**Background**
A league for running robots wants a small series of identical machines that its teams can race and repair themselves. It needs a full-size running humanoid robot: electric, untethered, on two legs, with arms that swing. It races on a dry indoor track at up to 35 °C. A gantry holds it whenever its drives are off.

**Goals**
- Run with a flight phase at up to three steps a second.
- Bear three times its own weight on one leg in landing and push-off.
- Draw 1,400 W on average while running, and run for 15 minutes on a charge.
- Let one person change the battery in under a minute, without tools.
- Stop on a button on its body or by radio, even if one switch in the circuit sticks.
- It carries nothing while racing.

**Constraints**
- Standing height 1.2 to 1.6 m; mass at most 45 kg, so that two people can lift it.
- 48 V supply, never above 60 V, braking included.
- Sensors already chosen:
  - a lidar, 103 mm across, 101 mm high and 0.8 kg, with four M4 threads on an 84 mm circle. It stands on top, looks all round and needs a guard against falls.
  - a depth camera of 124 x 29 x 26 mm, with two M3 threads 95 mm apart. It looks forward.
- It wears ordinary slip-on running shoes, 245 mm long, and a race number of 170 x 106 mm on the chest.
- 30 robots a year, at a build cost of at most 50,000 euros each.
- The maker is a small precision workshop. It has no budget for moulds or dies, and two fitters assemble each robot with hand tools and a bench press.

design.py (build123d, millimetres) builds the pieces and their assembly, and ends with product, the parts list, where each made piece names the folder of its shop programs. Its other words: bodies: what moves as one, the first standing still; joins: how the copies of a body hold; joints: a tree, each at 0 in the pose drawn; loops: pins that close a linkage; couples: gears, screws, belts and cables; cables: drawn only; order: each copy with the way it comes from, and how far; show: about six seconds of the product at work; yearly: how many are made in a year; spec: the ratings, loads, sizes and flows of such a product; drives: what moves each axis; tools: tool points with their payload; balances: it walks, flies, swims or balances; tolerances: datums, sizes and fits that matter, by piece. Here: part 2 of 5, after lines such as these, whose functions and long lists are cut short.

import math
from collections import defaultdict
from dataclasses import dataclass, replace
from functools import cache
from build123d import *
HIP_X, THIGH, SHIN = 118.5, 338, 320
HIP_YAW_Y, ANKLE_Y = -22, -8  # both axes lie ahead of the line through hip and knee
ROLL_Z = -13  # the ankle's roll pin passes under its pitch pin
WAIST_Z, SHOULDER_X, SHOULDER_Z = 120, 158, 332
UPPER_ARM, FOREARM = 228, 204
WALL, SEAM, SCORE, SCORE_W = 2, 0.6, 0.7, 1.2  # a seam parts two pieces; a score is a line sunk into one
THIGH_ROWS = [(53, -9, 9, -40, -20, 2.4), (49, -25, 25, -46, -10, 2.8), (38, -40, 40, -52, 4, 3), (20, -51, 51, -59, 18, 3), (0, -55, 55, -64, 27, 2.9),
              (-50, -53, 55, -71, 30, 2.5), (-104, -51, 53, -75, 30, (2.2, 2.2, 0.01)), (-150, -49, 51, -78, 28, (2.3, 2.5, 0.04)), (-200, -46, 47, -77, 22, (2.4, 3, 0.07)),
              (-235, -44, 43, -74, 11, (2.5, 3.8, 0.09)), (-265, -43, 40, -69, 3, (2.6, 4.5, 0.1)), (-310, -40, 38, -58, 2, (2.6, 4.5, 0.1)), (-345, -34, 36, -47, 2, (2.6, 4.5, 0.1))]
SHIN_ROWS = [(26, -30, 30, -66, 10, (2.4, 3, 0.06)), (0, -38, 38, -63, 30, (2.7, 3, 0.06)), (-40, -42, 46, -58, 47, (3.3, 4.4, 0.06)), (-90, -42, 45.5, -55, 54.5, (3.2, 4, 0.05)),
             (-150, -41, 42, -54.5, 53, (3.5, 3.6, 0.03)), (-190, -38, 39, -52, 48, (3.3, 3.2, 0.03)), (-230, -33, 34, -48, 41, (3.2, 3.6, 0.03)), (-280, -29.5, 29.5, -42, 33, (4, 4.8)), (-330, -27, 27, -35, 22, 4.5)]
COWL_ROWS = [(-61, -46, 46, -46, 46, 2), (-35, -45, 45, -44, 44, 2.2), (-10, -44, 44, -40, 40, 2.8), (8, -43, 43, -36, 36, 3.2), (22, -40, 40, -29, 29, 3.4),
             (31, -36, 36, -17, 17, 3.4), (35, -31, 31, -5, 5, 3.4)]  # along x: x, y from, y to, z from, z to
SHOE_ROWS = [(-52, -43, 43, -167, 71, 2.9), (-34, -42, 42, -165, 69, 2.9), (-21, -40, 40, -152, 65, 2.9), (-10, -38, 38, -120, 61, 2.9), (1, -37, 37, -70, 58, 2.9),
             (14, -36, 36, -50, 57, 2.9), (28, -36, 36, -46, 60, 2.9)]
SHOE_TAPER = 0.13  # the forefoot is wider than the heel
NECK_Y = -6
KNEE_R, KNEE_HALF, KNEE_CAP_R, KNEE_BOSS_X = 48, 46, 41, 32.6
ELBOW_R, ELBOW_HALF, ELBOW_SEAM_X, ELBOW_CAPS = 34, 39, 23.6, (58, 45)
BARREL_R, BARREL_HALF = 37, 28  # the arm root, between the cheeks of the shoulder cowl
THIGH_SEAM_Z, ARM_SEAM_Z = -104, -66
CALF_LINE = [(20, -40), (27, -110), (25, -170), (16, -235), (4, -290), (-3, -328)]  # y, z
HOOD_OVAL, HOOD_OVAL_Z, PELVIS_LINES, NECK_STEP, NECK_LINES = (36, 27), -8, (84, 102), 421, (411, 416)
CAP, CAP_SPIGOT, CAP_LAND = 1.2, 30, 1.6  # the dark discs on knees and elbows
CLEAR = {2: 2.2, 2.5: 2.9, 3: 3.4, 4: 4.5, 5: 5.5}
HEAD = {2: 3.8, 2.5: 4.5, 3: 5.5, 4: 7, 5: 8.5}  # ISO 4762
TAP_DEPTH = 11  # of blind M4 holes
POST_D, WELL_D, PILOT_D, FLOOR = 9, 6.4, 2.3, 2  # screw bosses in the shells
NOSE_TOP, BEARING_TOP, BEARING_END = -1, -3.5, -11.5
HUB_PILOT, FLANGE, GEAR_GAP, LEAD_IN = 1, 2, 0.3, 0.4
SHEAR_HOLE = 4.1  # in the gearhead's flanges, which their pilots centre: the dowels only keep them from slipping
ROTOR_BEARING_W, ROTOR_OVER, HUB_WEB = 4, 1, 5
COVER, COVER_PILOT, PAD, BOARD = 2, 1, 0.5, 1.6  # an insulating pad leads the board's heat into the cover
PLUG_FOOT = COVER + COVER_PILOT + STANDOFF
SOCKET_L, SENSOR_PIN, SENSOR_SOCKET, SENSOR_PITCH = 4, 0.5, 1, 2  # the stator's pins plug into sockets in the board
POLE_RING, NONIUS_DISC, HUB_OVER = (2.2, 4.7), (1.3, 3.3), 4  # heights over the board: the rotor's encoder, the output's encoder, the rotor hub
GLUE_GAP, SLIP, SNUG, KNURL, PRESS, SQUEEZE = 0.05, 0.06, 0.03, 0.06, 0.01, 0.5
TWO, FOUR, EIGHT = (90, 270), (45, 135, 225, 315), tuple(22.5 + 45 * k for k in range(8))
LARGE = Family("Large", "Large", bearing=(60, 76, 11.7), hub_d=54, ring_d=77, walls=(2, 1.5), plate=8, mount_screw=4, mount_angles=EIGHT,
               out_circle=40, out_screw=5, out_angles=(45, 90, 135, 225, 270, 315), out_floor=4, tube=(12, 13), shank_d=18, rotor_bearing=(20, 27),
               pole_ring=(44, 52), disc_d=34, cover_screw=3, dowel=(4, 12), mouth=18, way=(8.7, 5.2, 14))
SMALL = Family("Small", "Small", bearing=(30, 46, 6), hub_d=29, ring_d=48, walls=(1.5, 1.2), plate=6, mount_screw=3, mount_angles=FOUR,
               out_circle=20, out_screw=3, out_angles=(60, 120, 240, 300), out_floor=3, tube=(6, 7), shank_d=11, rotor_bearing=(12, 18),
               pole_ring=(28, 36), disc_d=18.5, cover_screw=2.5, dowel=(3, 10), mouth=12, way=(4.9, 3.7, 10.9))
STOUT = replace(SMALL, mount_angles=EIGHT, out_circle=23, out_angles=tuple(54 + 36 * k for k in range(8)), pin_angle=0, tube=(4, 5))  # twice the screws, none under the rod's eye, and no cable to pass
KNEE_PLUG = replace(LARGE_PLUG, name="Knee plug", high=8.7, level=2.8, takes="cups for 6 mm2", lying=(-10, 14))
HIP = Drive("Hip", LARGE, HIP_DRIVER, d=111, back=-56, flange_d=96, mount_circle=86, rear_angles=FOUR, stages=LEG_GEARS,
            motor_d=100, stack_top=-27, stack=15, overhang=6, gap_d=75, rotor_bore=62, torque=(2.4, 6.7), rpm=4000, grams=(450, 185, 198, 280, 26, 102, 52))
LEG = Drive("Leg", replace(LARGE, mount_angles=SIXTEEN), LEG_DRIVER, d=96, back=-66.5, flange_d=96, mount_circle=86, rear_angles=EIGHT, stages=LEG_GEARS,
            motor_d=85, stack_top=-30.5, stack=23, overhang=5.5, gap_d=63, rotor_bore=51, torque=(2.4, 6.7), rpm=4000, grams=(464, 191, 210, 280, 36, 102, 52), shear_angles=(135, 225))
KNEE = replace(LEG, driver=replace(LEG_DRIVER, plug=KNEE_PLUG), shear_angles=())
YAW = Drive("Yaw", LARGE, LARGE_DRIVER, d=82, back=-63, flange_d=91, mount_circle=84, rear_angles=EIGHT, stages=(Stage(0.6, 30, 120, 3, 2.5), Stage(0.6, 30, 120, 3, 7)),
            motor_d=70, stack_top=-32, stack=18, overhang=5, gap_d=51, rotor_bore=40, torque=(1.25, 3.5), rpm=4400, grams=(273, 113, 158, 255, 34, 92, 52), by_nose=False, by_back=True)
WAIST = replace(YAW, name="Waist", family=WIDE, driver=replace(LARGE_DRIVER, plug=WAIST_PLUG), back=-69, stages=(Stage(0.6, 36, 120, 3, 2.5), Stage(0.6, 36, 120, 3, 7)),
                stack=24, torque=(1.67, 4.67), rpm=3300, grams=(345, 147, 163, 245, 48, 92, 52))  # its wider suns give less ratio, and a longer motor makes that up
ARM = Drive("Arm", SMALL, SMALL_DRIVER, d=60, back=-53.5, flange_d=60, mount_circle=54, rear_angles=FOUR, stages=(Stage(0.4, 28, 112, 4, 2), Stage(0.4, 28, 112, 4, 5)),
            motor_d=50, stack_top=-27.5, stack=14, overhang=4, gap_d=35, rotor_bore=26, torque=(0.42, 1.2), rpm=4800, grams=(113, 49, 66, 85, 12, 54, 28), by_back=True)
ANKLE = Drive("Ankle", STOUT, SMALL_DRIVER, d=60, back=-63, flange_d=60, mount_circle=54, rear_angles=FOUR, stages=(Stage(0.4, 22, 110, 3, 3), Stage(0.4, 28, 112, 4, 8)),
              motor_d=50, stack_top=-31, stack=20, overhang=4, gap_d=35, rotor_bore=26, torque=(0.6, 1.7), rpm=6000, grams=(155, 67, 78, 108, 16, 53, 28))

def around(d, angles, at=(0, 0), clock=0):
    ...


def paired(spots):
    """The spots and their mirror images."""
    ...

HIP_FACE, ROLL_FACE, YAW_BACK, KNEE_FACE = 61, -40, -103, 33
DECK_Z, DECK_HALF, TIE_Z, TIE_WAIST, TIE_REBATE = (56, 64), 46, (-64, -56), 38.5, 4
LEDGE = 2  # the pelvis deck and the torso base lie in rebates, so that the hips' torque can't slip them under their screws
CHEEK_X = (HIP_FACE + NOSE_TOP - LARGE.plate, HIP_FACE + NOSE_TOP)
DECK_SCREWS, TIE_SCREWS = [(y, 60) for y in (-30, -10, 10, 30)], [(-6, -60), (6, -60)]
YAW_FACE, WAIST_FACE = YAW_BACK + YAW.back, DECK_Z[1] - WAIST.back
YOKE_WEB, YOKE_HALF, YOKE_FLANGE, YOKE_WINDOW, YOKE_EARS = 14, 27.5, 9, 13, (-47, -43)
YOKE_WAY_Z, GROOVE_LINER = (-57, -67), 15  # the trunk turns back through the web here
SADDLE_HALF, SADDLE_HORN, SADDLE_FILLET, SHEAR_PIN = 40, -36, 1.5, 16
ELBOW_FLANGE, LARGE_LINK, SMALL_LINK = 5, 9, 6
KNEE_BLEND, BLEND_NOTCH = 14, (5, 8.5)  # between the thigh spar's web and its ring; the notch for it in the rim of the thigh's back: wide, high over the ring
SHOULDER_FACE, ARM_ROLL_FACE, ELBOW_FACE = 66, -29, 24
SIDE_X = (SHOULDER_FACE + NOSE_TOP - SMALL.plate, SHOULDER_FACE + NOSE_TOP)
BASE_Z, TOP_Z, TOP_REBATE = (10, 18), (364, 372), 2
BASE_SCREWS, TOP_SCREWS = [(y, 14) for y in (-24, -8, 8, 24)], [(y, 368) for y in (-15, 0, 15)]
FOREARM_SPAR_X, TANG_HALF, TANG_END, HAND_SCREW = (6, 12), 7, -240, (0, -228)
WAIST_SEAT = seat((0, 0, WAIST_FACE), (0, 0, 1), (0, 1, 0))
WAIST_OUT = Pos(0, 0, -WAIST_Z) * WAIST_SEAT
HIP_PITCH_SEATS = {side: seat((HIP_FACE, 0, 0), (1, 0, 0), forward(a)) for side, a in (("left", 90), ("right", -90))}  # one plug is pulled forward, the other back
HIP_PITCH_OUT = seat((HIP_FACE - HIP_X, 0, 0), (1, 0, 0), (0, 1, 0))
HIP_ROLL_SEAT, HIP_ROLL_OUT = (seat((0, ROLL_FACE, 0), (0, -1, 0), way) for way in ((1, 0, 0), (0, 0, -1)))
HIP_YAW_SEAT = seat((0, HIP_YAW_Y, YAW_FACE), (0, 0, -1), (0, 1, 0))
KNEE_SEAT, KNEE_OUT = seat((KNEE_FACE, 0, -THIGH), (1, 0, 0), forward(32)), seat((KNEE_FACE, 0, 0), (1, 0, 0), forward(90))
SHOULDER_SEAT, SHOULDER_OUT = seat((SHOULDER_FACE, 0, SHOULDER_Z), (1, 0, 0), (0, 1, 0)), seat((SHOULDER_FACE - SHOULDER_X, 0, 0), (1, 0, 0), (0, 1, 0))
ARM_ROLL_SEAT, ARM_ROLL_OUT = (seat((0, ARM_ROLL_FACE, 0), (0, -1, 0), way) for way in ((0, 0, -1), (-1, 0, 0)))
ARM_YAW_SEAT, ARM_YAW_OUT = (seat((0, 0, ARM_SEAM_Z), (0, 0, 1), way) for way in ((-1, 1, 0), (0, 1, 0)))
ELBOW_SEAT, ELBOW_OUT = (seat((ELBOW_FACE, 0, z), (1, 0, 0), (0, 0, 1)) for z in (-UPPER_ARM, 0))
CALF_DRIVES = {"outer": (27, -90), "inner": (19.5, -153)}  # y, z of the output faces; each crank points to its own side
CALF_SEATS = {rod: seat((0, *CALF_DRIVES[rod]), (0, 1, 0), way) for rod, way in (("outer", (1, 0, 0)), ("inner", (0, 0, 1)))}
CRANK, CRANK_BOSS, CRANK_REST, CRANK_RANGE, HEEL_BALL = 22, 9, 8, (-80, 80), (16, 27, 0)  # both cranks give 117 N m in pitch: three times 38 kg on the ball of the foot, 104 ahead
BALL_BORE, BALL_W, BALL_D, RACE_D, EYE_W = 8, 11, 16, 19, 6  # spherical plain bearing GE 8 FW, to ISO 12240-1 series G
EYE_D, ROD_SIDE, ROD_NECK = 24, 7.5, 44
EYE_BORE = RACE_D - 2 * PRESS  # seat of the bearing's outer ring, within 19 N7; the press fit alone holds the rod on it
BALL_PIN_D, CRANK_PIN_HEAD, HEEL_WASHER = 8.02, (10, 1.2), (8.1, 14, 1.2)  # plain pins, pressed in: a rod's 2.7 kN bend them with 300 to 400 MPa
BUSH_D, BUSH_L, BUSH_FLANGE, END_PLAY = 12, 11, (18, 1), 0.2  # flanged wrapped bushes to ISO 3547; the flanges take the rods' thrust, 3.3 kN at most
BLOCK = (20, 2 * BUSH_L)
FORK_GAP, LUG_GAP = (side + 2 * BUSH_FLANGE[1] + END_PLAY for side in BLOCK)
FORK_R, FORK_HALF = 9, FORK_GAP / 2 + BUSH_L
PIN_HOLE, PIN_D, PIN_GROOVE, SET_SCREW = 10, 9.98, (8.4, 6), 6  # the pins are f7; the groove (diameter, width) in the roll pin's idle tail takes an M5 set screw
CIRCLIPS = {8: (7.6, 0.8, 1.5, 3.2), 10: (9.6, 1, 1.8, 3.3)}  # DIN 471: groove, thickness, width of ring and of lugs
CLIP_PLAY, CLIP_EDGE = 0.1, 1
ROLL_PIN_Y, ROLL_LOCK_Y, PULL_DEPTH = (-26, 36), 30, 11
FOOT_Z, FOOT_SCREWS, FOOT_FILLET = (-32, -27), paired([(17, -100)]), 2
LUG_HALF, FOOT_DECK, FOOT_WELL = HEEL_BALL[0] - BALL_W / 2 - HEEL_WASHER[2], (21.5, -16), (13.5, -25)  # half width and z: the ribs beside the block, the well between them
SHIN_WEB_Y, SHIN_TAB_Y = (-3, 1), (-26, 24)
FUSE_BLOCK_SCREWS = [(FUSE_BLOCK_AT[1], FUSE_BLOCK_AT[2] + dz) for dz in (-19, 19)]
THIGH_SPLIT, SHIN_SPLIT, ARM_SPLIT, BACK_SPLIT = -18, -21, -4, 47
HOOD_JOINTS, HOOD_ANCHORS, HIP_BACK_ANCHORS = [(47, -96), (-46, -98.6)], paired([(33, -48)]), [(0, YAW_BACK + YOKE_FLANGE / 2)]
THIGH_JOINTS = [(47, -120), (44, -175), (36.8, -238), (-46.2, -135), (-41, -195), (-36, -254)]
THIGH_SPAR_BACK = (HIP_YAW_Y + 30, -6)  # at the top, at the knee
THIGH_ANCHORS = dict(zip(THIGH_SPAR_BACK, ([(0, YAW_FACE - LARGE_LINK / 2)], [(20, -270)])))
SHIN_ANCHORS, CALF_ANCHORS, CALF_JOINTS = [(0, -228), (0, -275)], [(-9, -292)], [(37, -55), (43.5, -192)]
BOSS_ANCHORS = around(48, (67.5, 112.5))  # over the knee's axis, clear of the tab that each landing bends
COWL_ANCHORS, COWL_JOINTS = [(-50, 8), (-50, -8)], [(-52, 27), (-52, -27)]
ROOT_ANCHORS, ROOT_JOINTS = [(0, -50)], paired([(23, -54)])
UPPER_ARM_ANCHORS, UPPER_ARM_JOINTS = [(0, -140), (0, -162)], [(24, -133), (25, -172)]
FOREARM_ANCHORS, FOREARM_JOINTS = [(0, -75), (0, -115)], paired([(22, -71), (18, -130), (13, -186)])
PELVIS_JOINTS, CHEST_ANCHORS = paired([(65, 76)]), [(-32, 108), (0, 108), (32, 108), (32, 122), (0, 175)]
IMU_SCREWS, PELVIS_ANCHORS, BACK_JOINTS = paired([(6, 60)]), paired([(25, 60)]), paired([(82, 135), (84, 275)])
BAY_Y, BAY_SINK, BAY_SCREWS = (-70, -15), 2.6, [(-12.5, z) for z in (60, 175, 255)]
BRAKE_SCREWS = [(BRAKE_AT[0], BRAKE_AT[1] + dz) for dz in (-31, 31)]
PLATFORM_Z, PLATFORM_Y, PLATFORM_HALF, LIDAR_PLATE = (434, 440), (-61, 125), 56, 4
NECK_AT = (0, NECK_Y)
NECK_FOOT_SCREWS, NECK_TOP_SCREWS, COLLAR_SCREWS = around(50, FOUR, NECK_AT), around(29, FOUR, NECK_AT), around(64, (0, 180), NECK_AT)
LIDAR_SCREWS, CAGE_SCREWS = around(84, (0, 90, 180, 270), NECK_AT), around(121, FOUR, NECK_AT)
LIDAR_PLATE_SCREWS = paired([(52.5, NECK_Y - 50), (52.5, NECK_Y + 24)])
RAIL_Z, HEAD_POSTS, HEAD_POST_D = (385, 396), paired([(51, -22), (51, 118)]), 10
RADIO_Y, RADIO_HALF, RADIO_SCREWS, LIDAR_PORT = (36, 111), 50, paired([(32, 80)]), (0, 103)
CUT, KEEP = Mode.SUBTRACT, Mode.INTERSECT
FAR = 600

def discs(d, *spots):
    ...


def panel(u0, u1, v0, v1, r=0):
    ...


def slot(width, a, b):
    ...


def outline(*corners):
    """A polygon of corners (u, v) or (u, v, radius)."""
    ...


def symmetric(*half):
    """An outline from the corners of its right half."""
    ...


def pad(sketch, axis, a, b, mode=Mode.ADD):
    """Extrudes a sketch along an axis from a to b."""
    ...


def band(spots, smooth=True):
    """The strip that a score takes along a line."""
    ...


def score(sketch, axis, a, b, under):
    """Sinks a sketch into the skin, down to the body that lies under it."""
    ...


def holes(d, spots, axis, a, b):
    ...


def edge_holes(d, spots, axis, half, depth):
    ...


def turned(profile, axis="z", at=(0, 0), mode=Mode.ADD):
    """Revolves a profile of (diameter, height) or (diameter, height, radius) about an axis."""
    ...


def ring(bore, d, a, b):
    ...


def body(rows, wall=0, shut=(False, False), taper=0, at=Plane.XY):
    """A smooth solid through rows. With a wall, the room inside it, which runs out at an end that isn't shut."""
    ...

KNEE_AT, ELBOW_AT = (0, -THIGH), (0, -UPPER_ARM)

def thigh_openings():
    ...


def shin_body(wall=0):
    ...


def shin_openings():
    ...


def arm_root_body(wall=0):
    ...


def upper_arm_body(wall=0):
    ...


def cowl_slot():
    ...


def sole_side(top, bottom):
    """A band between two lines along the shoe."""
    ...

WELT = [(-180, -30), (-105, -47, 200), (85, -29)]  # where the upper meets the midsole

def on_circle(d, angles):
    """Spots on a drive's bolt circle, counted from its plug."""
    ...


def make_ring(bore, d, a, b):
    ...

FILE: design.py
def make_ring_gear(drive):
    """Both rings, to their pitch circles. The boss on the back wall takes the rotor's bearings with a sliding fit."""
    f, (first, last), (_, middle, _, wall), c = drive.family, drive.stages, drive.levels, LEAD_IN
    top, nose, race, end = f.flange_z - FLANGE, f.nose_d - SLIP, f.rotor_bearing[1], drive.races_top - 2 * ROTOR_BEARING_W
    with BuildPart() as part:
        pad(discs(drive.flange_d), "z", f.housing_z, top)
        pad(discs(f.ring_d), "z", middle[1], top)
        pad(discs(min(first.ring_d + 4, f.ring_d)), "z", wall[1], top)
        pad(discs(race + 3), "z", end, top)
        turned([(0, wall[0]), (race - 2, wall[0]), (race - 2, drive.races_top), (race + SNUG, drive.races_top), (race + SNUG, end + c), (race + SNUG + 2 * c, end), (0, end)], mode=CUT)
        for d, floor in ((nose, BEARING_END), (last.ring_d, middle[0]), (first.ring_d, wall[0])):
            pad(discs(d), "z", floor, top, CUT)
        holes(CLEAR[f.mount_screw], drive.mounts, "z", f.housing_z, top)
        if drive.shear_angles:
            holes(SHEAR_HOLE, drive.shear_pins, "z", f.housing_z, top)
        if drive.by_nose:
            holes(CLEAR[2.5], on_circle(drive.mount_circle, TWO), "z", f.housing_z, top)
    return part.part


def make_carrier(drive):
    """The output hub with its cable tube. Both rows of planets and the middle carrier with its sun are drawn in one with it, without teeth"""
    f, (bore, tube), (last, middle, first, _), end = drive.family, drive.family.tube, drive.levels, drive.board_top + NONIUS_DISC[0] + 0.2
    with BuildPart() as part:
        turned([(bore + 7, HUB_PILOT), (f.hub_d, HUB_PILOT), (f.hub_d, NOSE_TOP), (f.seal[0], NOSE_TOP), (f.seal[0], BEARING_TOP), (f.bearing[0], BEARING_TOP),
                (f.bearing[0], BEARING_END), (tube, BEARING_END), (tube, end), (bore, end), (bore, -6)])
        turned(ring(bore, drive.stages[1].sun_d, middle[0], last[0]))
        turned(ring(bore, (drive.stages[0].sun_d + drive.stages[0].ring_d) / 2 + 8, *middle))
        for stage, (front, rear) in zip(drive.stages, (first, last)):
            spots = on_circle((stage.sun_d + stage.ring_d) / 2, range(0, 360, 360 // stage.planets))
            pad(discs((stage.ring_d - stage.sun_d) / 2 - 2 * GEAR_GAP, *spots), "z", rear, front)
            pad(discs(6, *spots), "z", front, front + GEAR_GAP)
        pad(discs(f.out_screw, *on_circle(f.out_circle, [f.pin_angle])), "z", HUB_PILOT, HUB_PILOT + f.out_screw)  # drive pin
        holes(f.out_screw, on_circle(f.out_circle, f.out_angles), "z", -9.5, HUB_PILOT)
    return part.part


def make_sun(drive):
    """Its teeth and the knurl on its shank are left plain"""
    f, c, top, collar, web = drive.family, LEAD_IN, drive.levels[2][0], drive.races_top, drive.hub_end + HUB_WEB
    bore, teeth, journal = f.tube[1] + 2 * GEAR_GAP, drive.stages[0].sun_d, f.rotor_bearing[0]
    with BuildPart() as part:
        turned([(bore, top), (teeth, top), (teeth, collar + 1), (journal + 2, collar + 1), (journal + 2, collar), (journal + PRESS, collar), (journal + PRESS, web), (f.shank_d, web),
                (f.shank_d, drive.hub_end + c), (f.shank_d - 2 * c, drive.hub_end), (bore, drive.hub_end)])
    return part.part


def make_seal(f):
    """As moulded: rim and lip are larger than their room."""
    (shaft, d), lip = f.seal, (BEARING_TOP + NOSE_TOP) / 2
    with BuildPart() as part:
        turned([(shaft + 1, NOSE_TOP), (shaft - SQUEEZE, lip), (shaft + 1, BEARING_TOP), (d + SQUEEZE, BEARING_TOP), (d + SQUEEZE, NOSE_TOP)])
    return part.part


def make_race(bore, d, a, b, outer):
    """One ring of a rolling bearing; balls or rollers are a ridge on the inner one"""
    pitch, mid, high = (bore + d) / 2 + (0.2 if outer else -0.2), (a + b) / 2, (d - bore) / 8
    with BuildPart() as part:
        turned([(d if outer else bore, a), (pitch, a), (pitch, mid - high), (pitch + high, mid), (pitch, mid + high), (pitch, b), (d if outer else bore, b)])
    return part.part


def make_output_race(drive, outer):
    """The outer ring is the drive's nose: it centres in the link's plate, and holds the seal."""
    f, c, nose = drive.family, LEAD_IN, drive.family.nose_d - SLIP
    with BuildPart() as part:
        add(make_race(f.bearing[0], nose, BEARING_END, BEARING_TOP, outer))
        if outer:
            turned([(f.seal[1], BEARING_TOP), (f.seal[1], NOSE_TOP), (nose - 2 * c, NOSE_TOP), (nose, NOSE_TOP - c), (nose, BEARING_TOP)])
            turned(ring(nose - 1, drive.flange_d, f.flange_z - FLANGE, f.flange_z))
            holes(CLEAR[f.mount_screw], drive.mounts, "z", f.housing_z, f.flange_z)
            if drive.shear_angles:
                holes(SHEAR_HOLE, drive.shear_pins, "z", f.housing_z, f.flange_z)
            for s in (1, -1) if drive.by_nose else ():  # for the heads of the two screws that hold the gearhead until the drive is mounted
                pad(slot(5.4, (s * drive.mount_circle / 2, 0), (s * drive.flange_d, 0)), "z", f.housing_z, f.flange_z, CUT)
    return part.part


def make_nonius_disc(f):
    """It is bonded to the cable tube under a gauge that rests on the housing's rear face, so the gearhead's tolerances stay out of its air gap."""
    return make_ring(f.tube[1] + GLUE_GAP, f.disc_d, *NONIUS_DISC)


def make_driver_board(driver):
    half, hole = driver.plug.pins
    with BuildPart() as part:
        turned(ring(*driver.board, 0, BOARD))
        holes(CLEAR[2], driver.screws, "z", 0, BOARD)
        holes(hole, paired([(half, driver.plug_r)]), "z", 0, BOARD)
        holes(driver.leads[1], driver.phases, "z", 0, BOARD)
        holes(SENSOR_SOCKET, driver.sensor, "z", 0, BOARD)
    return part.part


def make_plug(plug):
    """A keyed socket with its plug; it stands on z = 0."""
    deep, half, high = plug.deep / 2, plug.wide / 2, plug.high + PLUG_FOOT
    with BuildPart() as part:
        pad(symmetric((half, -deep), (half, deep - 2), (half - 2, deep)), "z", 0, high)
        if plug.lying:
            pad(panel(-half, half, *plug.lying, 1), "z", PLUG_FOOT + 0.3, high)
        else:
            for s in (1, -1):
                pad(panel(s * (half - 0.5), s * half, -deep, deep), "z", PLUG_FOOT, PLUG_FOOT + 0.5, CUT)  # where plug and socket part
    return part.part


def make_grommet(f, top):
    d, bore = f.cable_hole + SQUEEZE, f.tube[0] + 0.5
    with BuildPart() as part:
        turned([(bore, HUB_PILOT), (d - 1, HUB_PILOT), (d, HUB_PILOT + 1), (d, top), (d + 2, top), (d + 2, top + 1.5, 1), (bore, top + 1.5, 1)])
    return part.part


def make_cover_bush():
    """Lines the cover's mouth in the drives of legs and waist, where the cables bend."""
    d = LARGE.mouth + SQUEEZE
    with BuildPart() as part:
        turned([(d - 2.5, COVER + COVER_PILOT), (d, COVER + COVER_PILOT), (d, COVER), (d + 2 * COVER, 0), (d + 1, 0), (d - 2.5, 1.5)])
    return part.part


def groove_level(f):
    """The middle of the cables in a link's groove."""
    return f.out_floor - 1 + f.way[1] / 2


@cache
def output_cutter(f, groove=0, sunk=True, deep=YOKE_WEB):
    """Pilot, screw holes, pin hole and cable way of a link on a drive's output."""
    spots, bore, top = on_circle(f.out_circle, f.out_angles), f.hub_d + SLIP, deep if sunk else LARGE_LINK
    with BuildPart() as part:
        turned([(0, 0), (bore + 2 * LEAD_IN, 0), (bore, LEAD_IN), (bore, HUB_PILOT), (f.cable_hole, HUB_PILOT), (f.cable_hole, top), (0, top)])
        pad(discs(CLEAR[f.out_screw], *spots), "z", 0, top)
        pad(discs(f.out_screw + 0.05, *on_circle(f.out_circle, [f.pin_angle])), "z", 0, top)
        if sunk:
            pad(discs(HEAD[f.out_screw] + 0.7, *spots), "z", f.out_floor, top)
        if groove:
            pad(slot(f.groove_w, (0, 0), (0, groove)), "z", f.out_floor - 1.2, top)
            pad(slot(f.groove_w, (0, 0), (0, 9)), "z", 0, top)
    return part.part


@cache
def mount_cutter(drive):
    """Bore and sunk screw holes of a plate on a drive's nose."""
    f, face = drive.family, drive.family.flange_z
    with BuildPart() as part:
        turned([(0, face), (f.nose_d + 2 * LEAD_IN, face), (f.nose_d, face + LEAD_IN), (f.nose_d, NOSE_TOP), (0, NOSE_TOP)])
        pad(discs(CLEAR[f.mount_screw], *drive.mounts), "z", face, NOSE_TOP)
        pad(discs(HEAD[f.mount_screw] + 0.6, *drive.mounts), "z", NOSE_TOP - f.mount_screw, NOSE_TOP)
    return part.part


@cache
def rear_cutter(drive, thick):
    """Holes for screws and dowels, and the window for plug and cable, of a flange behind a drive. The dowels take the torque."""
    f, half = drive.family, drive.driver.plug.wide / 2 + 1.5
    with BuildPart() as part:
        pad(discs(CLEAR[f.cover_screw], *on_circle(drive.rear_circle, drive.rear_angles)), "z", drive.back - thick, drive.back)
        pad(discs(f.dowel_holes[1], *on_circle(drive.rear_circle, TWO)), "z", drive.back - thick, drive.back)
        pad(discs(CLEAR[f.cover_screw], *drive.driver.screws), "z", drive.back - 2, drive.back)  # room for the tips of the board's screws
        pad(panel(-half, half, -f.mouth / 2, drive.driver.plug_faces[1] + 1.5, 3.5), "z", drive.back - thick, drive.back)
    return part.part


def cut(cutter, place):
    add(cutter.moved(place), mode=CUT)


# ---------------------------------------------------------------- frame
def make_pelvis_cheek():
    with BuildPart() as part:
        pad(symmetric((12, TIE_Z[0], 4), (55, -32, 30), (55, 12, 30), (37, DECK_Z[1], 4)), "x", *CHEEK_X)
        pad(panel(-FAR, FAR, -FAR, TIE_Z[1]), "x", CHEEK_X[1] - TIE_REBATE, FAR, CUT)  # the thigh swings in over these screws
        pad(panel(-FAR, FAR, DECK_Z[0], FAR), "x", 0, CHEEK_X[0] + LEDGE, CUT)
        cut(mount_cutter(HIP), HIP_PITCH_SEATS["left"])
        holes(CLEAR[4], DECK_SCREWS + TIE_SCREWS, "x", *CHEEK_X)
    return part.part


def make_pelvis_deck():
    half = CHEEK_X[0] + LEDGE
    with BuildPart() as part:
        pad(panel(-half, half, -DECK_HALF, DECK_HALF, 8), "z", *DECK_Z)
        cut(rear_cutter(WAIST, DECK_Z[1] - DECK_Z[0]), WAIST_SEAT)
        holes(HEAD[3] + 0.6, on_circle(WAIST.rear_circle, EIGHT), "z", DECK_Z[0], DECK_Z[0] + 4)
        pad(slot(6, (0, 0), (0, DECK_HALF)) + slot(15, (0, 0), (0, -DECK_HALF)), "z", DECK_Z[0], DECK_Z[0] + 5, CUT)  # sensor cables
        edge_holes(4, DECK_SCREWS, "x", half, TAP_DEPTH)
        edge_holes(3, PELVIS_ANCHORS, "y", DECK_HALF, 7)
        holes(3, IMU_SCREWS, "y", DECK_HALF - 7, DECK_HALF)
    return part.part


def make_pelvis_tie():
    with BuildPart() as part:
        pad(panel(-CHEEK_X[0], CHEEK_X[0], -11, 11, 1), "z", *TIE_Z)
        pad(panel(-TIE_WAIST, TIE_WAIST, -FAR, FAR), "z", TIE_Z[0], sum(TIE_Z) / 2, CUT)
        edge_holes(4, TIE_SCREWS, "x", CHEEK_X[0], TAP_DEPTH)
    return part.part


def blend(sketch, r):
    """Rounds the hollow corners of a sketch for the cutter."""
    face = sketch.faces()[0]
    hollow = [v for v in face.vertices() if sum(face.is_inside(Vector(v) + Vector(*p)) for p in around(0.4, range(2, 360, 5))) > 38]
    return face.fillet_2d(r, hollow) if hollow else face


def footed(half, base, flange, end, r=3.5):
    """A web that grows out of a flange with a radius."""
    return symmetric((half + r, base), (half + r, flange), (half, flange, r), (half, end))


def make_hip_bracket():
    """The plate on the pitch drive is a saddle round the roll drum. Its two horns spread the leg's load over six screws and both dowels."""
    face, front = HIP_FACE - HIP_X, ROLL_FACE - NOSE_TOP
    floor, cradle, half = front + LARGE.plate, LEG.d + 2 * SADDLE_FILLET, SADDLE_HALF
    with BuildPart() as part:
        pad(outline((face, -half, 12), (SADDLE_HORN, -half), (SADDLE_HORN, half), (face, half, 12)), "y", front, 30)
        pad(outline((front, -half), (-20, -half, 60), (30, -24, 24), (30, 24, 24), (-20, half, 60), (front, half)), "x", face, 0, KEEP)
        pad(blend(discs(LEG.d) + panel(-44, 0, -half, half), 8.5), "y", front, floor)
        turned([(0, floor), (cradle, floor, SADDLE_FILLET), (cradle, 40), (0, 40)], "y", mode=CUT)
        cut(output_cutter(LARGE, 32, deep=21), HIP_PITCH_OUT)
        cut(mount_cutter(LEG), HIP_ROLL_SEAT)
        cut(pad(discs(LARGE.dowel_holes[1], *LEG.shear_pins), "z", LARGE.flange_z, NOSE_TOP, Mode.PRIVATE), HIP_ROLL_SEAT)
    return part.part


def make_thigh_yoke():
    front, back, flange, foot = ROLL_FACE - YOKE_WEB, HIP_YAW_Y + YAW.d / 2, YAW_BACK + YOKE_FLANGE, 4.5
    with BuildPart() as part:
        pad(blend(discs(60) + footed(YOKE_HALF, YAW_BACK, flange, 0, foot), 12), "y", front, HIP_YAW_Y)
        haunch = [(ROLL_FACE, -60, 40), (-28, flange - 0.2, 8.5), (0, flange - 0.2)]  # spreads the hip's torque over the flange
        pad(outline((0, 40), (ROLL_FACE, 40), *haunch), "x", -FAR, FAR, CUT)
        pad(panel(-FAR, front + 4, 7, FAR), "x", -FAR, FAR, CUT)  # the hood closes in here
        pad(slot(POST_D, *HOOD_ANCHORS), "y", *YOKE_EARS)
        pad(discs(YAW.d, (0, HIP_YAW_Y)) + symmetric((26, front), (YOKE_HALF + foot, front), (37, ROLL_FACE)), "z", YAW_BACK, flange)
        cut(output_cutter(LARGE, -YOKE_WAY_Z[1]), HIP_ROLL_OUT)
        pad(slot(LARGE.groove_w, *((0, z) for z in YOKE_WAY_Z)), "y", front, HIP_YAW_Y, CUT)
        cut(rear_cutter(YAW, YOKE_WINDOW), HIP_YAW_SEAT)
        holes(3, HIP_BACK_ANCHORS, "y", back - 7, back)
        holes(CLEAR[3], HOOD_ANCHORS, "y", *YOKE_EARS)
    return part.part

@cache
def make_left_thigh_spar():
    outer, under, front, (back, low) = KNEE_FACE + NOSE_TOP, YAW_FACE - LARGE_LINK, HIP_YAW_Y - 30, THIGH_SPAR_BACK
    web = outline((back, YAW_FACE), (back, -208, 40), (low, -260, 40), (low, -THIGH), (-39, -THIGH), (front, -255, 60), (front, YAW_FACE))
    with BuildPart() as part:
        pad(blend(discs(LEG.d, KNEE_AT) + web, KNEE_BLEND), "x", outer - LARGE.plate, outer)
        pad(web - discs(LEG.d + 1.2, KNEE_AT), "x", 15, outer)  # ribs
        pad(outline((back - 5, under, 6.5), (back - 5, -207, 30), (low - 7, -259, 30), (low - 7, -320), (-37, -320), (front + 5, -255, 50), (front + 5, under, 6.5)), "x", 0, outer - LARGE.plate, CUT)
        pad(panel(HIP_YAW_Y - 9, HIP_YAW_Y + 9, under - 40, under, 6.5), "x", 0, outer - 5, CUT)  # way in for the outer flange screw
        pad(outline((outer, front), (outer, back), (-30, back, 30), (-30, front, 30)), "z", under, YAW_FACE)
        cut(output_cutter(LARGE, sunk=False), HIP_YAW_SEAT)
        cut(mount_cutter(LEG), KNEE_SEAT)
        holes(3, FUSE_BLOCK_SCREWS, "x", outer - LARGE.plate, outer)
        for y, spots in THIGH_ANCHORS.items():
            holes(3, spots, "y", y - 5.5, y)
    return part.part


@cache
def make_left_shin_spar():
    (y1, _), (y2, _), out = CALF_DRIVES["outer"], CALF_DRIVES["inner"], KNEE_FACE + LARGE_LINK
    end, front = -SHIN - FORK_R, ANKLE_Y - FORK_R
    with BuildPart() as part:
        pad(outline((out, 30), (out, -58, 40), (37, -95, 40), (36, -168, 30), (FORK_HALF, -215, 40), (FORK_HALF, end), (FORK_GAP / 2, end), (FORK_GAP / 2, 22 - SHIN, 4.5),
                    (-FORK_GAP / 2, 22 - SHIN, 4.5), (-FORK_GAP / 2, end), (-FORK_HALF, end), (-FORK_HALF, -215, 40), (-35.5, -168, 30), (-35.5, -53, 28), (KNEE_FACE, -53, 4.5), (KNEE_FACE, 30)), "y", -30, 30)
        side = outline((SHIN_TAB_Y[0], 0), (SHIN_TAB_Y[0], -58), (front, -58), (front, end, FORK_R), (SHIN_WEB_Y[1], end, FORK_R), (SHIN_WEB_Y[1], -188), (y2 + NOSE_TOP, -188),
                       (y2 + NOSE_TOP, -122), (y1 + NOSE_TOP, -122), (y1 + NOSE_TOP, -58), (SHIN_TAB_Y[1], -58), (SHIN_TAB_Y[1], 0))
        pad(discs(60) + side, "x", -FAR, FAR, KEEP)
        pad(blend(discs(60) + panel(*SHIN_TAB_Y, -36, 0), 6.5), "x", KNEE_FACE, out)
        for y, z in CALF_DRIVES.values():
            pad(discs(ANKLE.d + 1, (0, z)), "y", -30, y + STOUT.flange_z, CUT)
        pad(symmetric((11, -284, 6.5), (11, -213, 20), (22, -190, 6.5)), "y", -30, SHIN_WEB_Y[0], CUT)
        cut(output_cutter(LARGE, 32), KNEE_OUT)
        for place in CALF_SEATS.values():
            cut(mount_cutter(ANKLE), place)
        holes(BUSH_D, [(ANKLE_Y, -SHIN)], "x", -FORK_HALF, FORK_HALF)
        holes(CLEAR[3], SHIN_ANCHORS, "y", *SHIN_WEB_Y)
        holes(3, BOSS_ANCHORS, "x", KNEE_FACE, out)
        holes(3, CALF_ANCHORS, "x", -FORK_HALF, 7 - FORK_HALF)
    return part.part


def make_crank():
    with BuildPart() as part:
        pad(blend(discs(33) + slot(16, (0, 0), (0, CRANK)), 4.5), "z", 0, SMALL_LINK)
        pad(discs(14, (0, CRANK)), "z", SMALL_LINK, CRANK_BOSS)
        cut(output_cutter(STOUT), Location())
        holes(BALL_BORE, [(0, CRANK)], "z", 0, CRANK_BOSS)
        holes(CRANK_PIN_HEAD[0] + 0.5, [(0, CRANK)], "z", 0, CRANK_PIN_HEAD[1])
    return part.part


def crank_ball(rod, degrees=0):
    """The ball on a crank that is raised by so much."""
    (y, z), s = CALF_DRIVES[rod], 1 if rod == "outer" else -1
    return Vector(s * CRANK * math.cos(math.radians(degrees)), y + CRANK_BOSS + BALL_W / 2, z + CRANK * math.sin(math.radians(degrees)))


def heel_ball(rod):
    return Vector(HEEL_BALL[0] * (1 if rod == "outer" else -1), *HEEL_BALL[1:])


ROD_CENTRES = {rod: round((crank_ball(rod, CRANK_REST) - heel_ball(rod) - Vector(0, ANKLE_Y, -SHIN)).length) for rod in CALF_DRIVES}


def tapped_bar(d, length, thread, depth):
    with BuildPart() as part:
        turned([(0, 0), (d - 1, 0), (d, 0.5), (d, length - 0.5), (d - 1, length), (0, length)])
        holes(thread, [(0, 0)], "z", 0, depth)
        holes(thread, [(0, 0)], "z", length - depth, length)
    return part.part


def make_push_rod(rod):
    """One piece from eye to eye. The heel's eye lies on the origin with its axis along x; the crank's stands square to it."""
    length, side, neck, reach = ROD_CENTRES[rod], ROD_SIDE / 2, EYE_W / 2, EYE_D / 2 + 1
    shank = symmetric((side, 0), (side, length - ROD_NECK - 10, 30), (neck, length - ROD_NECK, 30), (neck, length + reach))
    profile = blend(discs(EYE_D) + shank, 8.5) - discs(EYE_BORE)
    with BuildPart() as part:
        pad(profile, "x", -reach, reach)
        pad(Pos(0, length) * Rot(0, 0, 180) * profile, "y", -reach, reach, KEEP)
    return part.part


def make_rod_bearing_ring():
    with BuildPart() as part:
        Cylinder(RACE_D / 2, EYE_W)
        chamfer(part.edges().filter_by(GeomType.CIRCLE), LEAD_IN)
        Sphere(BALL_D / 2 + SNUG, mode=CUT)
    return part.part


def make_rod_bearing_ball():
    with BuildPart() as part:
        Sphere(BALL_D / 2)
        Cylinder(BALL_D, BALL_W, mode=KEEP)
        Cylinder(BALL_BORE / 2, BALL_W, mode=CUT)
    return part.part


def make_circlip(d):
    groove, thick, wide, lug = CIRCLIPS[d]
    with BuildPart() as part:
        pad(discs(groove + 1.6 * wide, (0, 0.2 * wide)) + (discs(groove + 2 * lug) & panel(-0.42 * d, 0.42 * d, -d, 0)), "z", 0, thick)
        pad(discs(groove) + panel(-0.12 * d, 0.12 * d, -d, 0), "z", 0, thick, CUT)
        holes(0.15 * d, around(groove + 1.2 * lug, (247, 293)), "z", 0, thick)
    return part.part


def make_ankle_bush():
    (flange, thick), bore = BUSH_FLANGE, PIN_HOLE + 0.02
    with BuildPart() as part:
        turned([(bore, thick), (flange, thick), (flange, 0), (BUSH_D, 0), (BUSH_D, 0.6 - BUSH_L), (BUSH_D - 0.4, -BUSH_L), (bore, -BUSH_L)])
    return part.part


def make_ankle_block():
    x, y = BLOCK[0] / 2, BLOCK[1] / 2
    with BuildPart() as part:
        pad(panel(-x, x, -y, y, 1), "z", ROLL_Z - FORK_R, FORK_R)
        holes(PIN_HOLE, [(0, 0)], "x", -x, x)
        holes(BUSH_D, [(0, ROLL_Z)], "y", -y, y)
    return part.part


@dataclass(frozen=True)
class Pin:
    """A hardened and ground pin along z. Its grooves (root, from, to) lie where nothing bends it."""
    d: float
    low: float
    high: float
    grooves: tuple
    head: float = 0  # its diameter, from z = 0 to low


def clip_groove(d, face):
    root, thick, _, _ = CIRCLIPS[round(d)]
    return root, face, face + thick + CLIP_PLAY


def clipped_pin(d, half):
    root, a, b = clip_groove(d, half)
    return Pin(d, -b - CLIP_EDGE, b + CLIP_EDGE, ((root, -b, -a), (root, a, b)))


HEEL_HALF, CRANK_GROOVE = HEEL_BALL[0] + BALL_W / 2, clip_groove(BALL_PIN_D, CRANK_BOSS + BALL_W)
ANKLE_PIN, HEEL_PIN = clipped_pin(PIN_D, FORK_HALF + END_PLAY), clipped_pin(BALL_PIN_D, HEEL_HALF)
CRANK_PIN = Pin(BALL_PIN_D, CRANK_PIN_HEAD[1], CRANK_GROOVE[2] + CLIP_EDGE, (CRANK_GROOVE,), CRANK_PIN_HEAD[0])
ROLL_PIN = Pin(PIN_D, *ROLL_PIN_Y, ((PIN_GROOVE[0], ROLL_LOCK_Y - PIN_GROOVE[1] / 2, ROLL_LOCK_Y + PIN_GROOVE[1] / 2),))


def make_pin(pin):
    d, c = pin.d, LEAD_IN
    foot = [(0, 0), (pin.head, 0), (pin.head, pin.low), (d, pin.low)] if pin.head else [(0, pin.low), (d - 2 * c, pin.low), (d, pin.low + c)]
    with BuildPart() as part:
        turned([*foot, *(corner for root, a, b in pin.grooves for corner in ((d, a), (root, a), (root, b), (d, b))), (d, pin.high - c), (d - 2 * c, pin.high), (0, pin.high)])
    return part.part


def make_roll_pin():
    """It slides in from the heel, and is pulled by its thread."""
    with BuildPart() as part:
        add(make_pin(ROLL_PIN))
        holes(4, [(0, 0)], "z", ROLL_PIN_Y[1] - PULL_DEPTH, ROLL_PIN_Y[1])
    return part.part


def foot_plan(play=0):
    return symmetric((27 + play, -118 - play, 20), (29 + play, -70, 60), (23 + play, 43 + play, 10))


def make_foot_plate():
    """A stepped keel that parts into two ribs round the ankle block, where a push-off bends the foot with 105 N m."""
    (deck, deck_z), (well, well_z), (front, heel), gap = FOOT_DECK, FOOT_WELL, ROLL_PIN_Y, LUG_GAP / 2
    keel = symmetric((4, -108, 3), (8, -52, 60), (deck, -19, 15), (deck, 17, 12), (12.5, heel + 3, 4))
    with BuildPart(mode=Mode.PRIVATE) as room:
        pad(panel(-well, well, -gap, gap, 3.2), "z", well_z, 0)
        fillet(room.edges().group_by(Axis.Z)[0], FOOT_FILLET)
    with BuildPart() as part:
        pad(foot_plan(), "z", *FOOT_Z)
        for plan, floor, top in ((keel, FOOT_Z[1], deck_z), (panel(-LUG_HALF, LUG_HALF, front - 8, heel, 2), deck_z, HEEL_BALL[2] + 9)):
            pad(plan, "z", floor, top)
            fillet(part.faces().filter_by(Plane.XY).filter_by_position(Axis.Z, floor - 0.1, floor + 0.1)[0].inner_wires()[0].edges(), FOOT_FILLET)
        pad(outline((-FAR, 20), (-FAR, ROLL_Z + FORK_R), (18, ROLL_Z + FORK_R, FOOT_FILLET), (18, 20)) + panel(-gap, gap, deck_z, 0), "x", -deck, deck, CUT)  # leaves two lugs and the heel lever
        add(room.part, mode=CUT)
        holes(PIN_HOLE, [(0, ROLL_Z)], "y", front - 1, heel + FOOT_FILLET + 1)
        holes(5, [(0, ROLL_LOCK_Y)], "z", FOOT_Z[0], ROLL_Z)
        holes(BALL_BORE, [HEEL_BALL[1:]], "x", -LUG_HALF, LUG_HALF)
        holes(CLEAR[3], FOOT_SCREWS, "z", *FOOT_Z)
    return part.part


def make_foot_filler():
    with BuildPart() as part:
        add(body(SHOE_ROWS, WALL + 0.3, taper=SHOE_TAPER))
        pad(sole_side([(-180, -23), (85, -23)], WELT), "x", -FAR, FAR, KEEP)
        pad(foot_plan(0.3), "z", FOOT_Z[0], 0, CUT)
        holes(PILOT_D, FOOT_SCREWS, "z", FOOT_Z[0] - 9, FOOT_Z[0])
    return part.part


def make_torso_base():
    face, half = WAIST_FACE - WAIST_Z, SIDE_X[0] + LEDGE
    with BuildPart() as part:
        pad(symmetric((30, -46, 20), (half, -30), (half, 30), (30, 46, 20)), "z", *BASE_Z)
        pad(discs(86), "z", BASE_Z[1], face + LARGE_LINK)
        pad(discs(LARGE.nose_d + 1), "z", BASE_Z[0], face, CUT)
        cut(output_cutter(LARGE), WAIST_OUT)
        edge_holes(4, BASE_SCREWS, "x", half, TAP_DEPTH)
    return part.part


def make_torso_side():
    with BuildPart() as part:
        pad(symmetric((30, BASE_Z[0], 3), (38, 70, 60), (38, 335, 30), (22, TOP_Z[1], 3)), "x", *SIDE_X)
        for low, high in ((26, 49), (71, 99), (121, 164), (186, 244), (266, 294)):
            pad(panel(-19, 19, low, high, 10), "x", *SIDE_X, CUT)
        pad(panel(-FAR, FAR, TOP_Z[0] - 0.5, FAR), "x", SIDE_X[1] - TOP_REBATE, FAR, CUT)  # the shoulder yoke passes over these screws
        pad(panel(-FAR, FAR, 0, BASE_Z[1]), "x", 0, SIDE_X[0] + LEDGE, CUT)
        cut(mount_cutter(ARM), SHOULDER_SEAT)
        holes(CLEAR[4], BASE_SCREWS + TOP_SCREWS, "x", *SIDE_X)
        holes(CLEAR[3], paired(BAY_SCREWS), "x", *SIDE_X)
        holes(WELL_D, paired(BAY_SCREWS), "x", SIDE_X[1] - BAY_SINK, SIDE_X[1])
        holes(3, sorted({*paired(CHEST_ANCHORS + BRAKE_SCREWS)}), "x", *SIDE_X)
    return part.part


def make_torso_top():
    with BuildPart() as part:
        pad(symmetric((26, -31, 10), (SIDE_X[0], -21), (SIDE_X[0], 21), (26, 26, 10)), "z", *TOP_Z)
        holes(20, [NECK_AT], "z", *TOP_Z)
        holes(4, NECK_FOOT_SCREWS, "z", *TOP_Z)
        edge_holes(4, TOP_SCREWS, "x", SIDE_X[0], TAP_DEPTH)
    return part.part


def make_shoulder_yoke():
    face, front = SHOULDER_FACE - SHOULDER_X, ARM_ROLL_FACE - SMALL_LINK
    with BuildPart() as part:
        pad(discs(34) + panel(front, 0, -17, 17), "x", face, face + SMALL_LINK)
        pad(discs(34) + panel(face, 0, -17, 17), "y", front, ARM_ROLL_FACE)
        cut(output_cutter(SMALL, sunk=False), SHOULDER_OUT)
        cut(output_cutter(SMALL, 30), ARM_ROLL_OUT)
        pad(slot(SMALL.groove_w, (-28, 0), (-54, 0)), "y", front, ARM_ROLL_FACE, CUT)
        holes(CLEAR[3], COWL_ANCHORS, "y", front, ARM_ROLL_FACE)
    return part.part


def make_arm_bracket():
    front = ARM_ROLL_FACE - NOSE_TOP
    with BuildPart() as part:
        pad(blend(discs(ARM.d + 2) + panel(-14, 14, ARM_SEAM_Z, 0), 8.5), "y", front, front + SMALL.plate)
        pad(blend(discs(34) + panel(-14, 14, front, 0), 8.5), "z", ARM_SEAM_Z, ARM_SEAM_Z + SMALL_LINK)
        cut(mount_cutter(ARM), ARM_ROLL_SEAT)
        cut(output_cutter(SMALL, sunk=False), ARM_YAW_OUT)
        holes(3, ROOT_ANCHORS, "y", front, front + SMALL.plate)
    return part.part


ELBOW_WEB_X = (ELBOW_FACE + NOSE_TOP - SMALL.plate, ELBOW_FACE + NOSE_TOP)


@cache
def make_left_elbow_link():
    top = ARM_SEAM_Z + ARM.back
    with BuildPart() as part:
        pad(blend(discs(ARM.d + 2, ELBOW_AT) + footed(10, top, top - ELBOW_FLANGE, -UPPER_ARM), 8.5), "x", *ELBOW_WEB_X)
        pad(discs(ARM.d + 1), "z", top - ELBOW_FLANGE, top)
        cut(rear_cutter(ARM, ELBOW_FLANGE), ARM_YAW_SEAT)
        cut(mount_cutter(ARM), ELBOW_SEAT)
        holes(CLEAR[3], UPPER_ARM_ANCHORS, "x", *ELBOW_WEB_X)
    return part.part


def make_forearm_spar():
    with BuildPart() as part:
        pad(blend(discs(38) + panel(-10.5, 10.5, -46, 0), 8.5), "x", ELBOW_FACE, ELBOW_FACE + SMALL_LINK)
        pad(panel(-10.5, 10.5, -46, -37), "x", FOREARM_SPAR_X[0], ELBOW_FACE)
        pad(symmetric((TANG_HALF, TANG_END, 3), (TANG_HALF, -170, 40), (10.5, -120), (10.5, -37)), "x", *FOREARM_SPAR_X)
        cut(output_cutter(SMALL), ELBOW_OUT)
        holes(CLEAR[3], FOREARM_ANCHORS, "x", *FOREARM_SPAR_X)
        holes(3, [HAND_SCREW], "x", *FOREARM_SPAR_X)
    return part.part


NECK_POST = ([(37, PLATFORM_Z[0]), (38, PLATFORM_Z[0] - 0.5), (38, TOP_Z[1] + 5), (59, TOP_Z[1] + 5), (59, TOP_Z[1])], [(20, PLATFORM_Z[0]), (20, TOP_Z[1])])


def make_neck_post():
    with BuildPart() as part:
        turned(NECK_POST[0] + NECK_POST[1][::-1], at=NECK_AT)
        holes(CLEAR[4], NECK_FOOT_SCREWS, "z", TOP_Z[1], TOP_Z[1] + 5)
        holes(4, NECK_TOP_SCREWS, "z", PLATFORM_Z[0] - TAP_DEPTH, PLATFORM_Z[0])
    return part.part


def make_platform():
    with BuildPart() as part:
        pad(panel(-PLATFORM_HALF, PLATFORM_HALF, *PLATFORM_Y, 4), "z", *PLATFORM_Z)
        for s in (1, -1):
            pad(panel(s * 46, s * PLATFORM_HALF, PLATFORM_Y[0], -34, 4), "z", PLATFORM_Z[0] - 7, PLATFORM_Z[0])
            pad(panel(s * 51, s * PLATFORM_HALF, 22, 110, 2), "z", PLATFORM_Z[0] - 7, PLATFORM_Z[0])
        pad(panel(-46, 46, PLATFORM_Y[1] - 15, PLATFORM_Y[1], 2), "z", PLATFORM_Z[1], PLATFORM_Z[1] + 3)  # cross rib
        holes(CLEAR[4], NECK_TOP_SCREWS + HEAD_POSTS + RADIO_SCREWS, "z", *PLATFORM_Z)
        holes(HEAD[4] + 0.6, NECK_TOP_SCREWS + HEAD_POSTS, "z", PLATFORM_Z[1] - 4, PLATFORM_Z[1])
        holes(CLEAR[3], COLLAR_SCREWS, "z", *PLATFORM_Z)
        holes(HEAD[3] + 0.6, COLLAR_SCREWS + CAGE_SCREWS, "z", PLATFORM_Z[1] - 3, PLATFORM_Z[1])
        holes(8.5, LIDAR_SCREWS + [LIDAR_PORT], "z", *PLATFORM_Z)
        holes(3, LIDAR_PLATE_SCREWS, "z", PLATFORM_Z[0] - 7, PLATFORM_Z[1])
    return part.part


def make_lidar_plate():
    with BuildPart() as part:
        pad(panel(-PLATFORM_HALF - 2.5, PLATFORM_HALF + 2.5, PLATFORM_Y[0], NECK_Y + 53, 4), "z", 0, LIDAR_PLATE)
        holes(CLEAR[4], LIDAR_SCREWS, "z", 0, LIDAR_PLATE)
        holes(CLEAR[3], CAGE_SCREWS + LIDAR_PLATE_SCREWS, "z", 0, LIDAR_PLATE)
        holes(56, [NECK_AT], "z", 0, LIDAR_PLATE)
    return part.part


def make_head_rail():
    with BuildPart() as part:
        pad(symmetric((45, 112, 7), (45, -42, 2), (60, -42, 2), (60, PLATFORM_Y[1], 4)), "z", *RAIL_Z)
        holes(CLEAR[4], HEAD_POSTS, "z", *RAIL_Z)
        holes(HEAD[4] + 0.6, HEAD_POSTS, "z", RAIL_Z[0], RAIL_Z[1] - 3)
    return part.part


def make_head_post():
    return tapped_bar(HEAD_POST_D, PLATFORM_Z[0] - RAIL_Z[1], 4, TAP_DEPTH)


# ---------------------------------------------------------------- shells
def hollow(outer, room, posts):
    """A body less its room, in which screw posts (spots, axis, from, to) are left standing."""
    with BuildPart() as inside:
        add(room)
        for spots, axis, a, b in posts:
            holes(POST_D, spots, axis, a, b)
    add(outer)
    add(inside.part, mode=CUT)


def keep(axis, a, b):
    pad(panel(-FAR, FAR, -FAR, FAR), axis, a, b, KEEP)


def wells(spots, axis, face, way):
    """Sunk screw holes whose floor lies on a face; the heads are on the side of way."""
    profile = [(0, face), (CLEAR[3], face), (CLEAR[3], face + way * FLOOR), (WELL_D, face + way * FLOOR), (WELL_D, way * FAR), (0, way * FAR)]
    add([turned(profile, axis, at, Mode.PRIVATE) for at in spots], mode=CUT)


def pilots(spots, axis, face, way, depth=8.5):
    holes(PILOT_D, spots, axis, face, face + way * depth)


def cap_hole(at, face, way):
    """Takes a disc cap on a face that looks along way."""
    holes(CAP_SPIGOT + 0.4, [at], "x", face, face - way * CAP_LAND)
    holes(CAP_SPIGOT + 4, [at], "x", face - way * CAP_LAND, face - way * 4)


def main(part):
    """A shell without the offcuts of its openings."""
    return Part() + max(part.solids(), key=lambda solid: solid.volume)


@cache
def thigh_shell():
    with BuildPart() as part:
        hollow(body(THIGH_ROWS), body(THIGH_ROWS, WALL, (True, False)),
               [(HOOD_JOINTS + THIGH_JOINTS, "y", -FAR, FAR), (HOOD_ANCHORS, "y", -FAR, YOKE_EARS[0]), (HIP_BACK_ANCHORS, "y", HIP_YAW_Y + YAW.d / 2, FAR),
                *((spots, "y", y, FAR) for y, spots in THIGH_ANCHORS.items())])
        thigh_openings()
    return part.part


def thigh_quarter(upper, front):
    joints, way = HOOD_JOINTS if upper else THIGH_JOINTS, 1 if upper else -1
    with BuildPart() as part:
        add(thigh_shell())
        pad(panel(THIGH_SPLIT, -FAR if front else FAR, THIGH_SEAM_Z + way * SEAM / 2, way * FAR), "x", -FAR, FAR, KEEP)
        if front:
            pilots(joints, "y", THIGH_SPLIT, -1)
            if upper:
                pilots(HOOD_ANCHORS, "y", YOKE_EARS[0], -1, 10)
                with BuildSketch(mode=Mode.PRIVATE) as oval:  # panel over the roll drive's output
                    with Locations((0, HOOD_OVAL_Z)):
                        Ellipse(*HOOD_OVAL)
                        Ellipse(*(r - SCORE_W for r in HOOD_OVAL), mode=CUT)
                score(oval.sketch, "y", -90, -40, body(THIGH_ROWS, SCORE))
        else:
            keep("z", KNEE_R + 1.5 - THIGH, FAR)
            if not upper:
                pad(panel(KNEE_FACE - BLEND_NOTCH[0], KNEE_FACE, -THIGH, KNEE_R + BLEND_NOTCH[1] - THIGH, 1), "y", THIGH_SPAR_BACK[1], FAR, CUT)
            wells(joints, "y", THIGH_SPLIT, 1)
            for x, z in [] if upper else joints:  # the wells open into long scallops
                pad(panel(x, 2 * x, z - 2.5, z + 2.5), "y", THIGH_SPLIT + FLOOR, FAR, CUT)
            for y, spots in [(HIP_YAW_Y + YAW.d / 2, HIP_BACK_ANCHORS)] if upper else THIGH_ANCHORS.items():
                wells(spots, "y", y, 1)
    return main(part)


@cache
def make_left_hip_hood():
    return thigh_quarter(upper=True, front=True)


@cache
def make_left_hip_back():
    return thigh_quarter(upper=True, front=False)


@cache
def make_left_thigh_front():
    return thigh_quarter(upper=False, front=True)


@cache
def make_left_thigh_back():
    return thigh_quarter(upper=False, front=False)


@cache
def shin_shell():
    with BuildPart() as part:
        hollow(shin_body(), shin_body(WALL), [(SHIN_ANCHORS, "y", -FAR, SHIN_WEB_Y[0]), (CALF_JOINTS, "x", -FAR, FAR), (CALF_ANCHORS, "x", -FAR, -FORK_HALF),
                                              (BOSS_ANCHORS, "x", KNEE_FACE + LARGE_LINK, FAR)])
        shin_openings()
    return part.part


def calf_side():
    return discs(2 * KNEE_R + 9) + panel(SHIN_SPLIT, FAR, -FAR, 0)


@cache
def make_left_shin_front():
    with BuildPart() as part:
        add(shin_shell())
        pad(calf_side(), "x", -FAR, FAR, CUT)
        pad(discs(POST_D, *SHIN_ANCHORS), "y", SHIN_SPLIT, SHIN_WEB_Y[0])
        pilots(SHIN_ANCHORS, "y", SHIN_WEB_Y[0], -1, 10)
    return main(part)


@cache
def make_left_outer_calf():
    with BuildPart() as part:
        add(shin_shell())
        pad(calf_side(), "x", 0, FAR, KEEP)
        pad(panel(-FAR, SHIN_SPLIT, -FAR, FAR), "x", -FAR, KNEE_BOSS_X, CUT)
        pilots(CALF_JOINTS, "x", 0, 1)
        wells(BOSS_ANCHORS, "x", KNEE_FACE + LARGE_LINK, 1)
        cap_hole((0, 0), KNEE_HALF, 1)
    return main(part)


@cache
def make_left_inner_calf():
    with BuildPart() as part:
        add(shin_shell())
        pad(panel(SHIN_SPLIT, FAR, -FAR, 0), "x", -FAR, 0, KEEP)
        wells(CALF_JOINTS, "x", 0, -1)
        wells(CALF_ANCHORS, "x", -FORK_HALF, -1)
        score(band(CALF_LINE), "x", -60, -15, body(SHIN_ROWS, SCORE))
    return main(part)


def make_disc_cap(d):
    """The spigot is a ring on three posts. Between them it springs, and carries a barb."""
    bore, end = CAP_SPIGOT - 2.4, -2 * CAP_LAND
    with BuildPart() as part:
        turned([(bore, -CAP_LAND), (CAP_SPIGOT + 0.4, -CAP_LAND), (CAP_SPIGOT + 1.6, -CAP_LAND - 0.5), (CAP_SPIGOT, end), (bore, end)])
        pad(discs(6, *around(CAP_SPIGOT, (0, 120, 240))), "z", end, 0, KEEP)
        turned(ring(bore, CAP_SPIGOT, end, -0.8))
        pad(discs(4, *around(CAP_SPIGOT - 4.5, (60, 180, 300))), "z", end, 0)
        turned([(0, 0), (d, 0), (d, CAP, 0.6), (0, CAP)])
    return part.part

def drum_cap(high, edge, neck):
    """A cup on the back of a leg drive, with its screws in notches of the rim."""
    d, spots = LEG.d, on_circle(LEG.rear_circle, LEG.cap_angles)
    groove = [(d - 3, 0), (d - 3, -neck), (d, -neck)] if neck else [(d, 0)]
    turned([(d - 7, 0), *groove, (d, -high, edge), (0, -high), (0, WALL - high), (d - 7, WALL - high, edge - 1)])
    pad(discs(POST_D, *on_circle(LEG.rear_circle - 7, LEG.cap_angles)), "z", 1 - high, 0)
    for a, b in zip(spots, on_circle(d + 10, LEG.cap_angles)):
        pad(slot(WELL_D, a, b), "z", -high, -3, CUT)
    pad(discs(5.4, *spots), "z", -3, 0)
    holes(CLEAR[3], spots, "z", -3, 0)
    holes(7, on_circle(LEG.rear_circle, LEG.cover_angles), "z", -2.2, 0)


def make_hip_cap():
    with BuildPart() as part:
        drum_cap(24, 3, 6)
        pad(panel(-5.5, 5.5, -60, -40), "z", -16.5, 0, CUT)  # cables
    return part.part


def make_inner_knee_cap():
    with BuildPart() as part:
        drum_cap(11, 7, 0)
        with BuildSketch(Plane.XY.offset(-11)):  # bulge over the cable
            with Locations((0, 12)):
                RectangleRounded(26, 46, 6)
        with BuildSketch(Plane.XY.offset(-14)):
            with Locations((0, 13)):
                RectangleRounded(19, 38, 4)
        loft()
        pad(panel(-14.2, 14.2, 30, 60), "z", -6.3, 0, CUT)  # cables
        pad(panel(-9.5, 9.5, 30, KNEE.driver.plug_end + 0.5), "z", -KNEE_PLUG.high - 0.3, 0, CUT)
    return part.part


@cache
def cowl_shell():
    with BuildPart() as part:
        hollow(body(COWL_ROWS, at=Plane.YZ), body(COWL_ROWS, WALL, (False, True), at=Plane.YZ), [(COWL_JOINTS, "y", -FAR, FAR), (COWL_ANCHORS, "y", -FAR, ARM_ROLL_FACE - SMALL_LINK)])
        cowl_slot()
    return part.part


@cache
def make_left_cowl_front():
    with BuildPart() as part:
        add(cowl_shell())
        keep("y", -FAR, 0)
        pilots(COWL_JOINTS, "y", 0, -1)
        pilots(COWL_ANCHORS, "y", ARM_ROLL_FACE - SMALL_LINK, -1, 7.7)
    return main(part)


@cache
def make_left_cowl_back():
    with BuildPart() as part:
        add(cowl_shell())
        keep("y", 0, FAR)
        wells(COWL_JOINTS, "y", 0, 1)
    return main(part)


@cache
def arm_root_shell():
    with BuildPart() as part:
        hollow(arm_root_body(), arm_root_body(WALL), [(ROOT_JOINTS, "y", -FAR, FAR), (ROOT_ANCHORS, "y", -FAR, -BARREL_HALF)])
    return part.part


@cache
def make_left_arm_root_front():
    with BuildPart() as part:
        add(arm_root_shell())
        keep("y", -FAR, 0)
        pad(blend(discs(ARM.d + 3) + panel(-14.5, 14.5, ARM_SEAM_Z, 0), 8), "y", -BARREL_HALF, -20, CUT)  # the bracket lies flush
        pilots(ROOT_JOINTS, "y", 0, -1)
        wells(ROOT_ANCHORS, "y", -BARREL_HALF, -1)
    return main(part)


@cache
def make_left_arm_root_back():
    with BuildPart() as part:
        add(arm_root_shell())
        keep("y", 0, FAR)
        pad(slot(14, (0, 0), (0, -31)), "y", 20, BARREL_HALF, CUT)  # plug and cable
        wells(ROOT_JOINTS, "y", 0, 1)
    return main(part)


@cache
def upper_arm_shell():
    with BuildPart() as part:
        hollow(upper_arm_body(), upper_arm_body(WALL), [(UPPER_ARM_JOINTS, "x", -FAR, FAR), (UPPER_ARM_ANCHORS, "x", -FAR, ELBOW_WEB_X[0])])
    return part.part


@cache
def make_left_inner_upper_arm():
    with BuildPart() as part:
        add(upper_arm_shell())
        pad(panel(-FAR, FAR, -FAR, FAR) - discs(2 * ELBOW_R + 2, ELBOW_AT), "x", ARM_SPLIT, FAR, CUT)
        pad(panel(-12.5, 12.5, -UPPER_ARM, 0), "x", ELBOW_WEB_X[0] - 0.5, FAR, CUT)  # slides over the link's web
        pad(discs(POST_D, *UPPER_ARM_ANCHORS), "x", ARM_SPLIT, ELBOW_WEB_X[0])
        pilots(UPPER_ARM_JOINTS, "x", ARM_SPLIT, -1)
        pilots(UPPER_ARM_ANCHORS, "x", ELBOW_WEB_X[0], -1)
        cap_hole(ELBOW_AT, CAP - ELBOW_HALF, -1)
    return main(part)


@cache
def make_left_outer_upper_arm():
    with BuildPart() as part:
        add(upper_arm_shell())
        pad(panel(-FAR, FAR, -FAR, FAR) - discs(2 * ELBOW_R + 2, ELBOW_AT), "x", ARM_SPLIT, FAR, KEEP)
        wells(UPPER_ARM_JOINTS, "x", ARM_SPLIT, 1)
    return main(part)
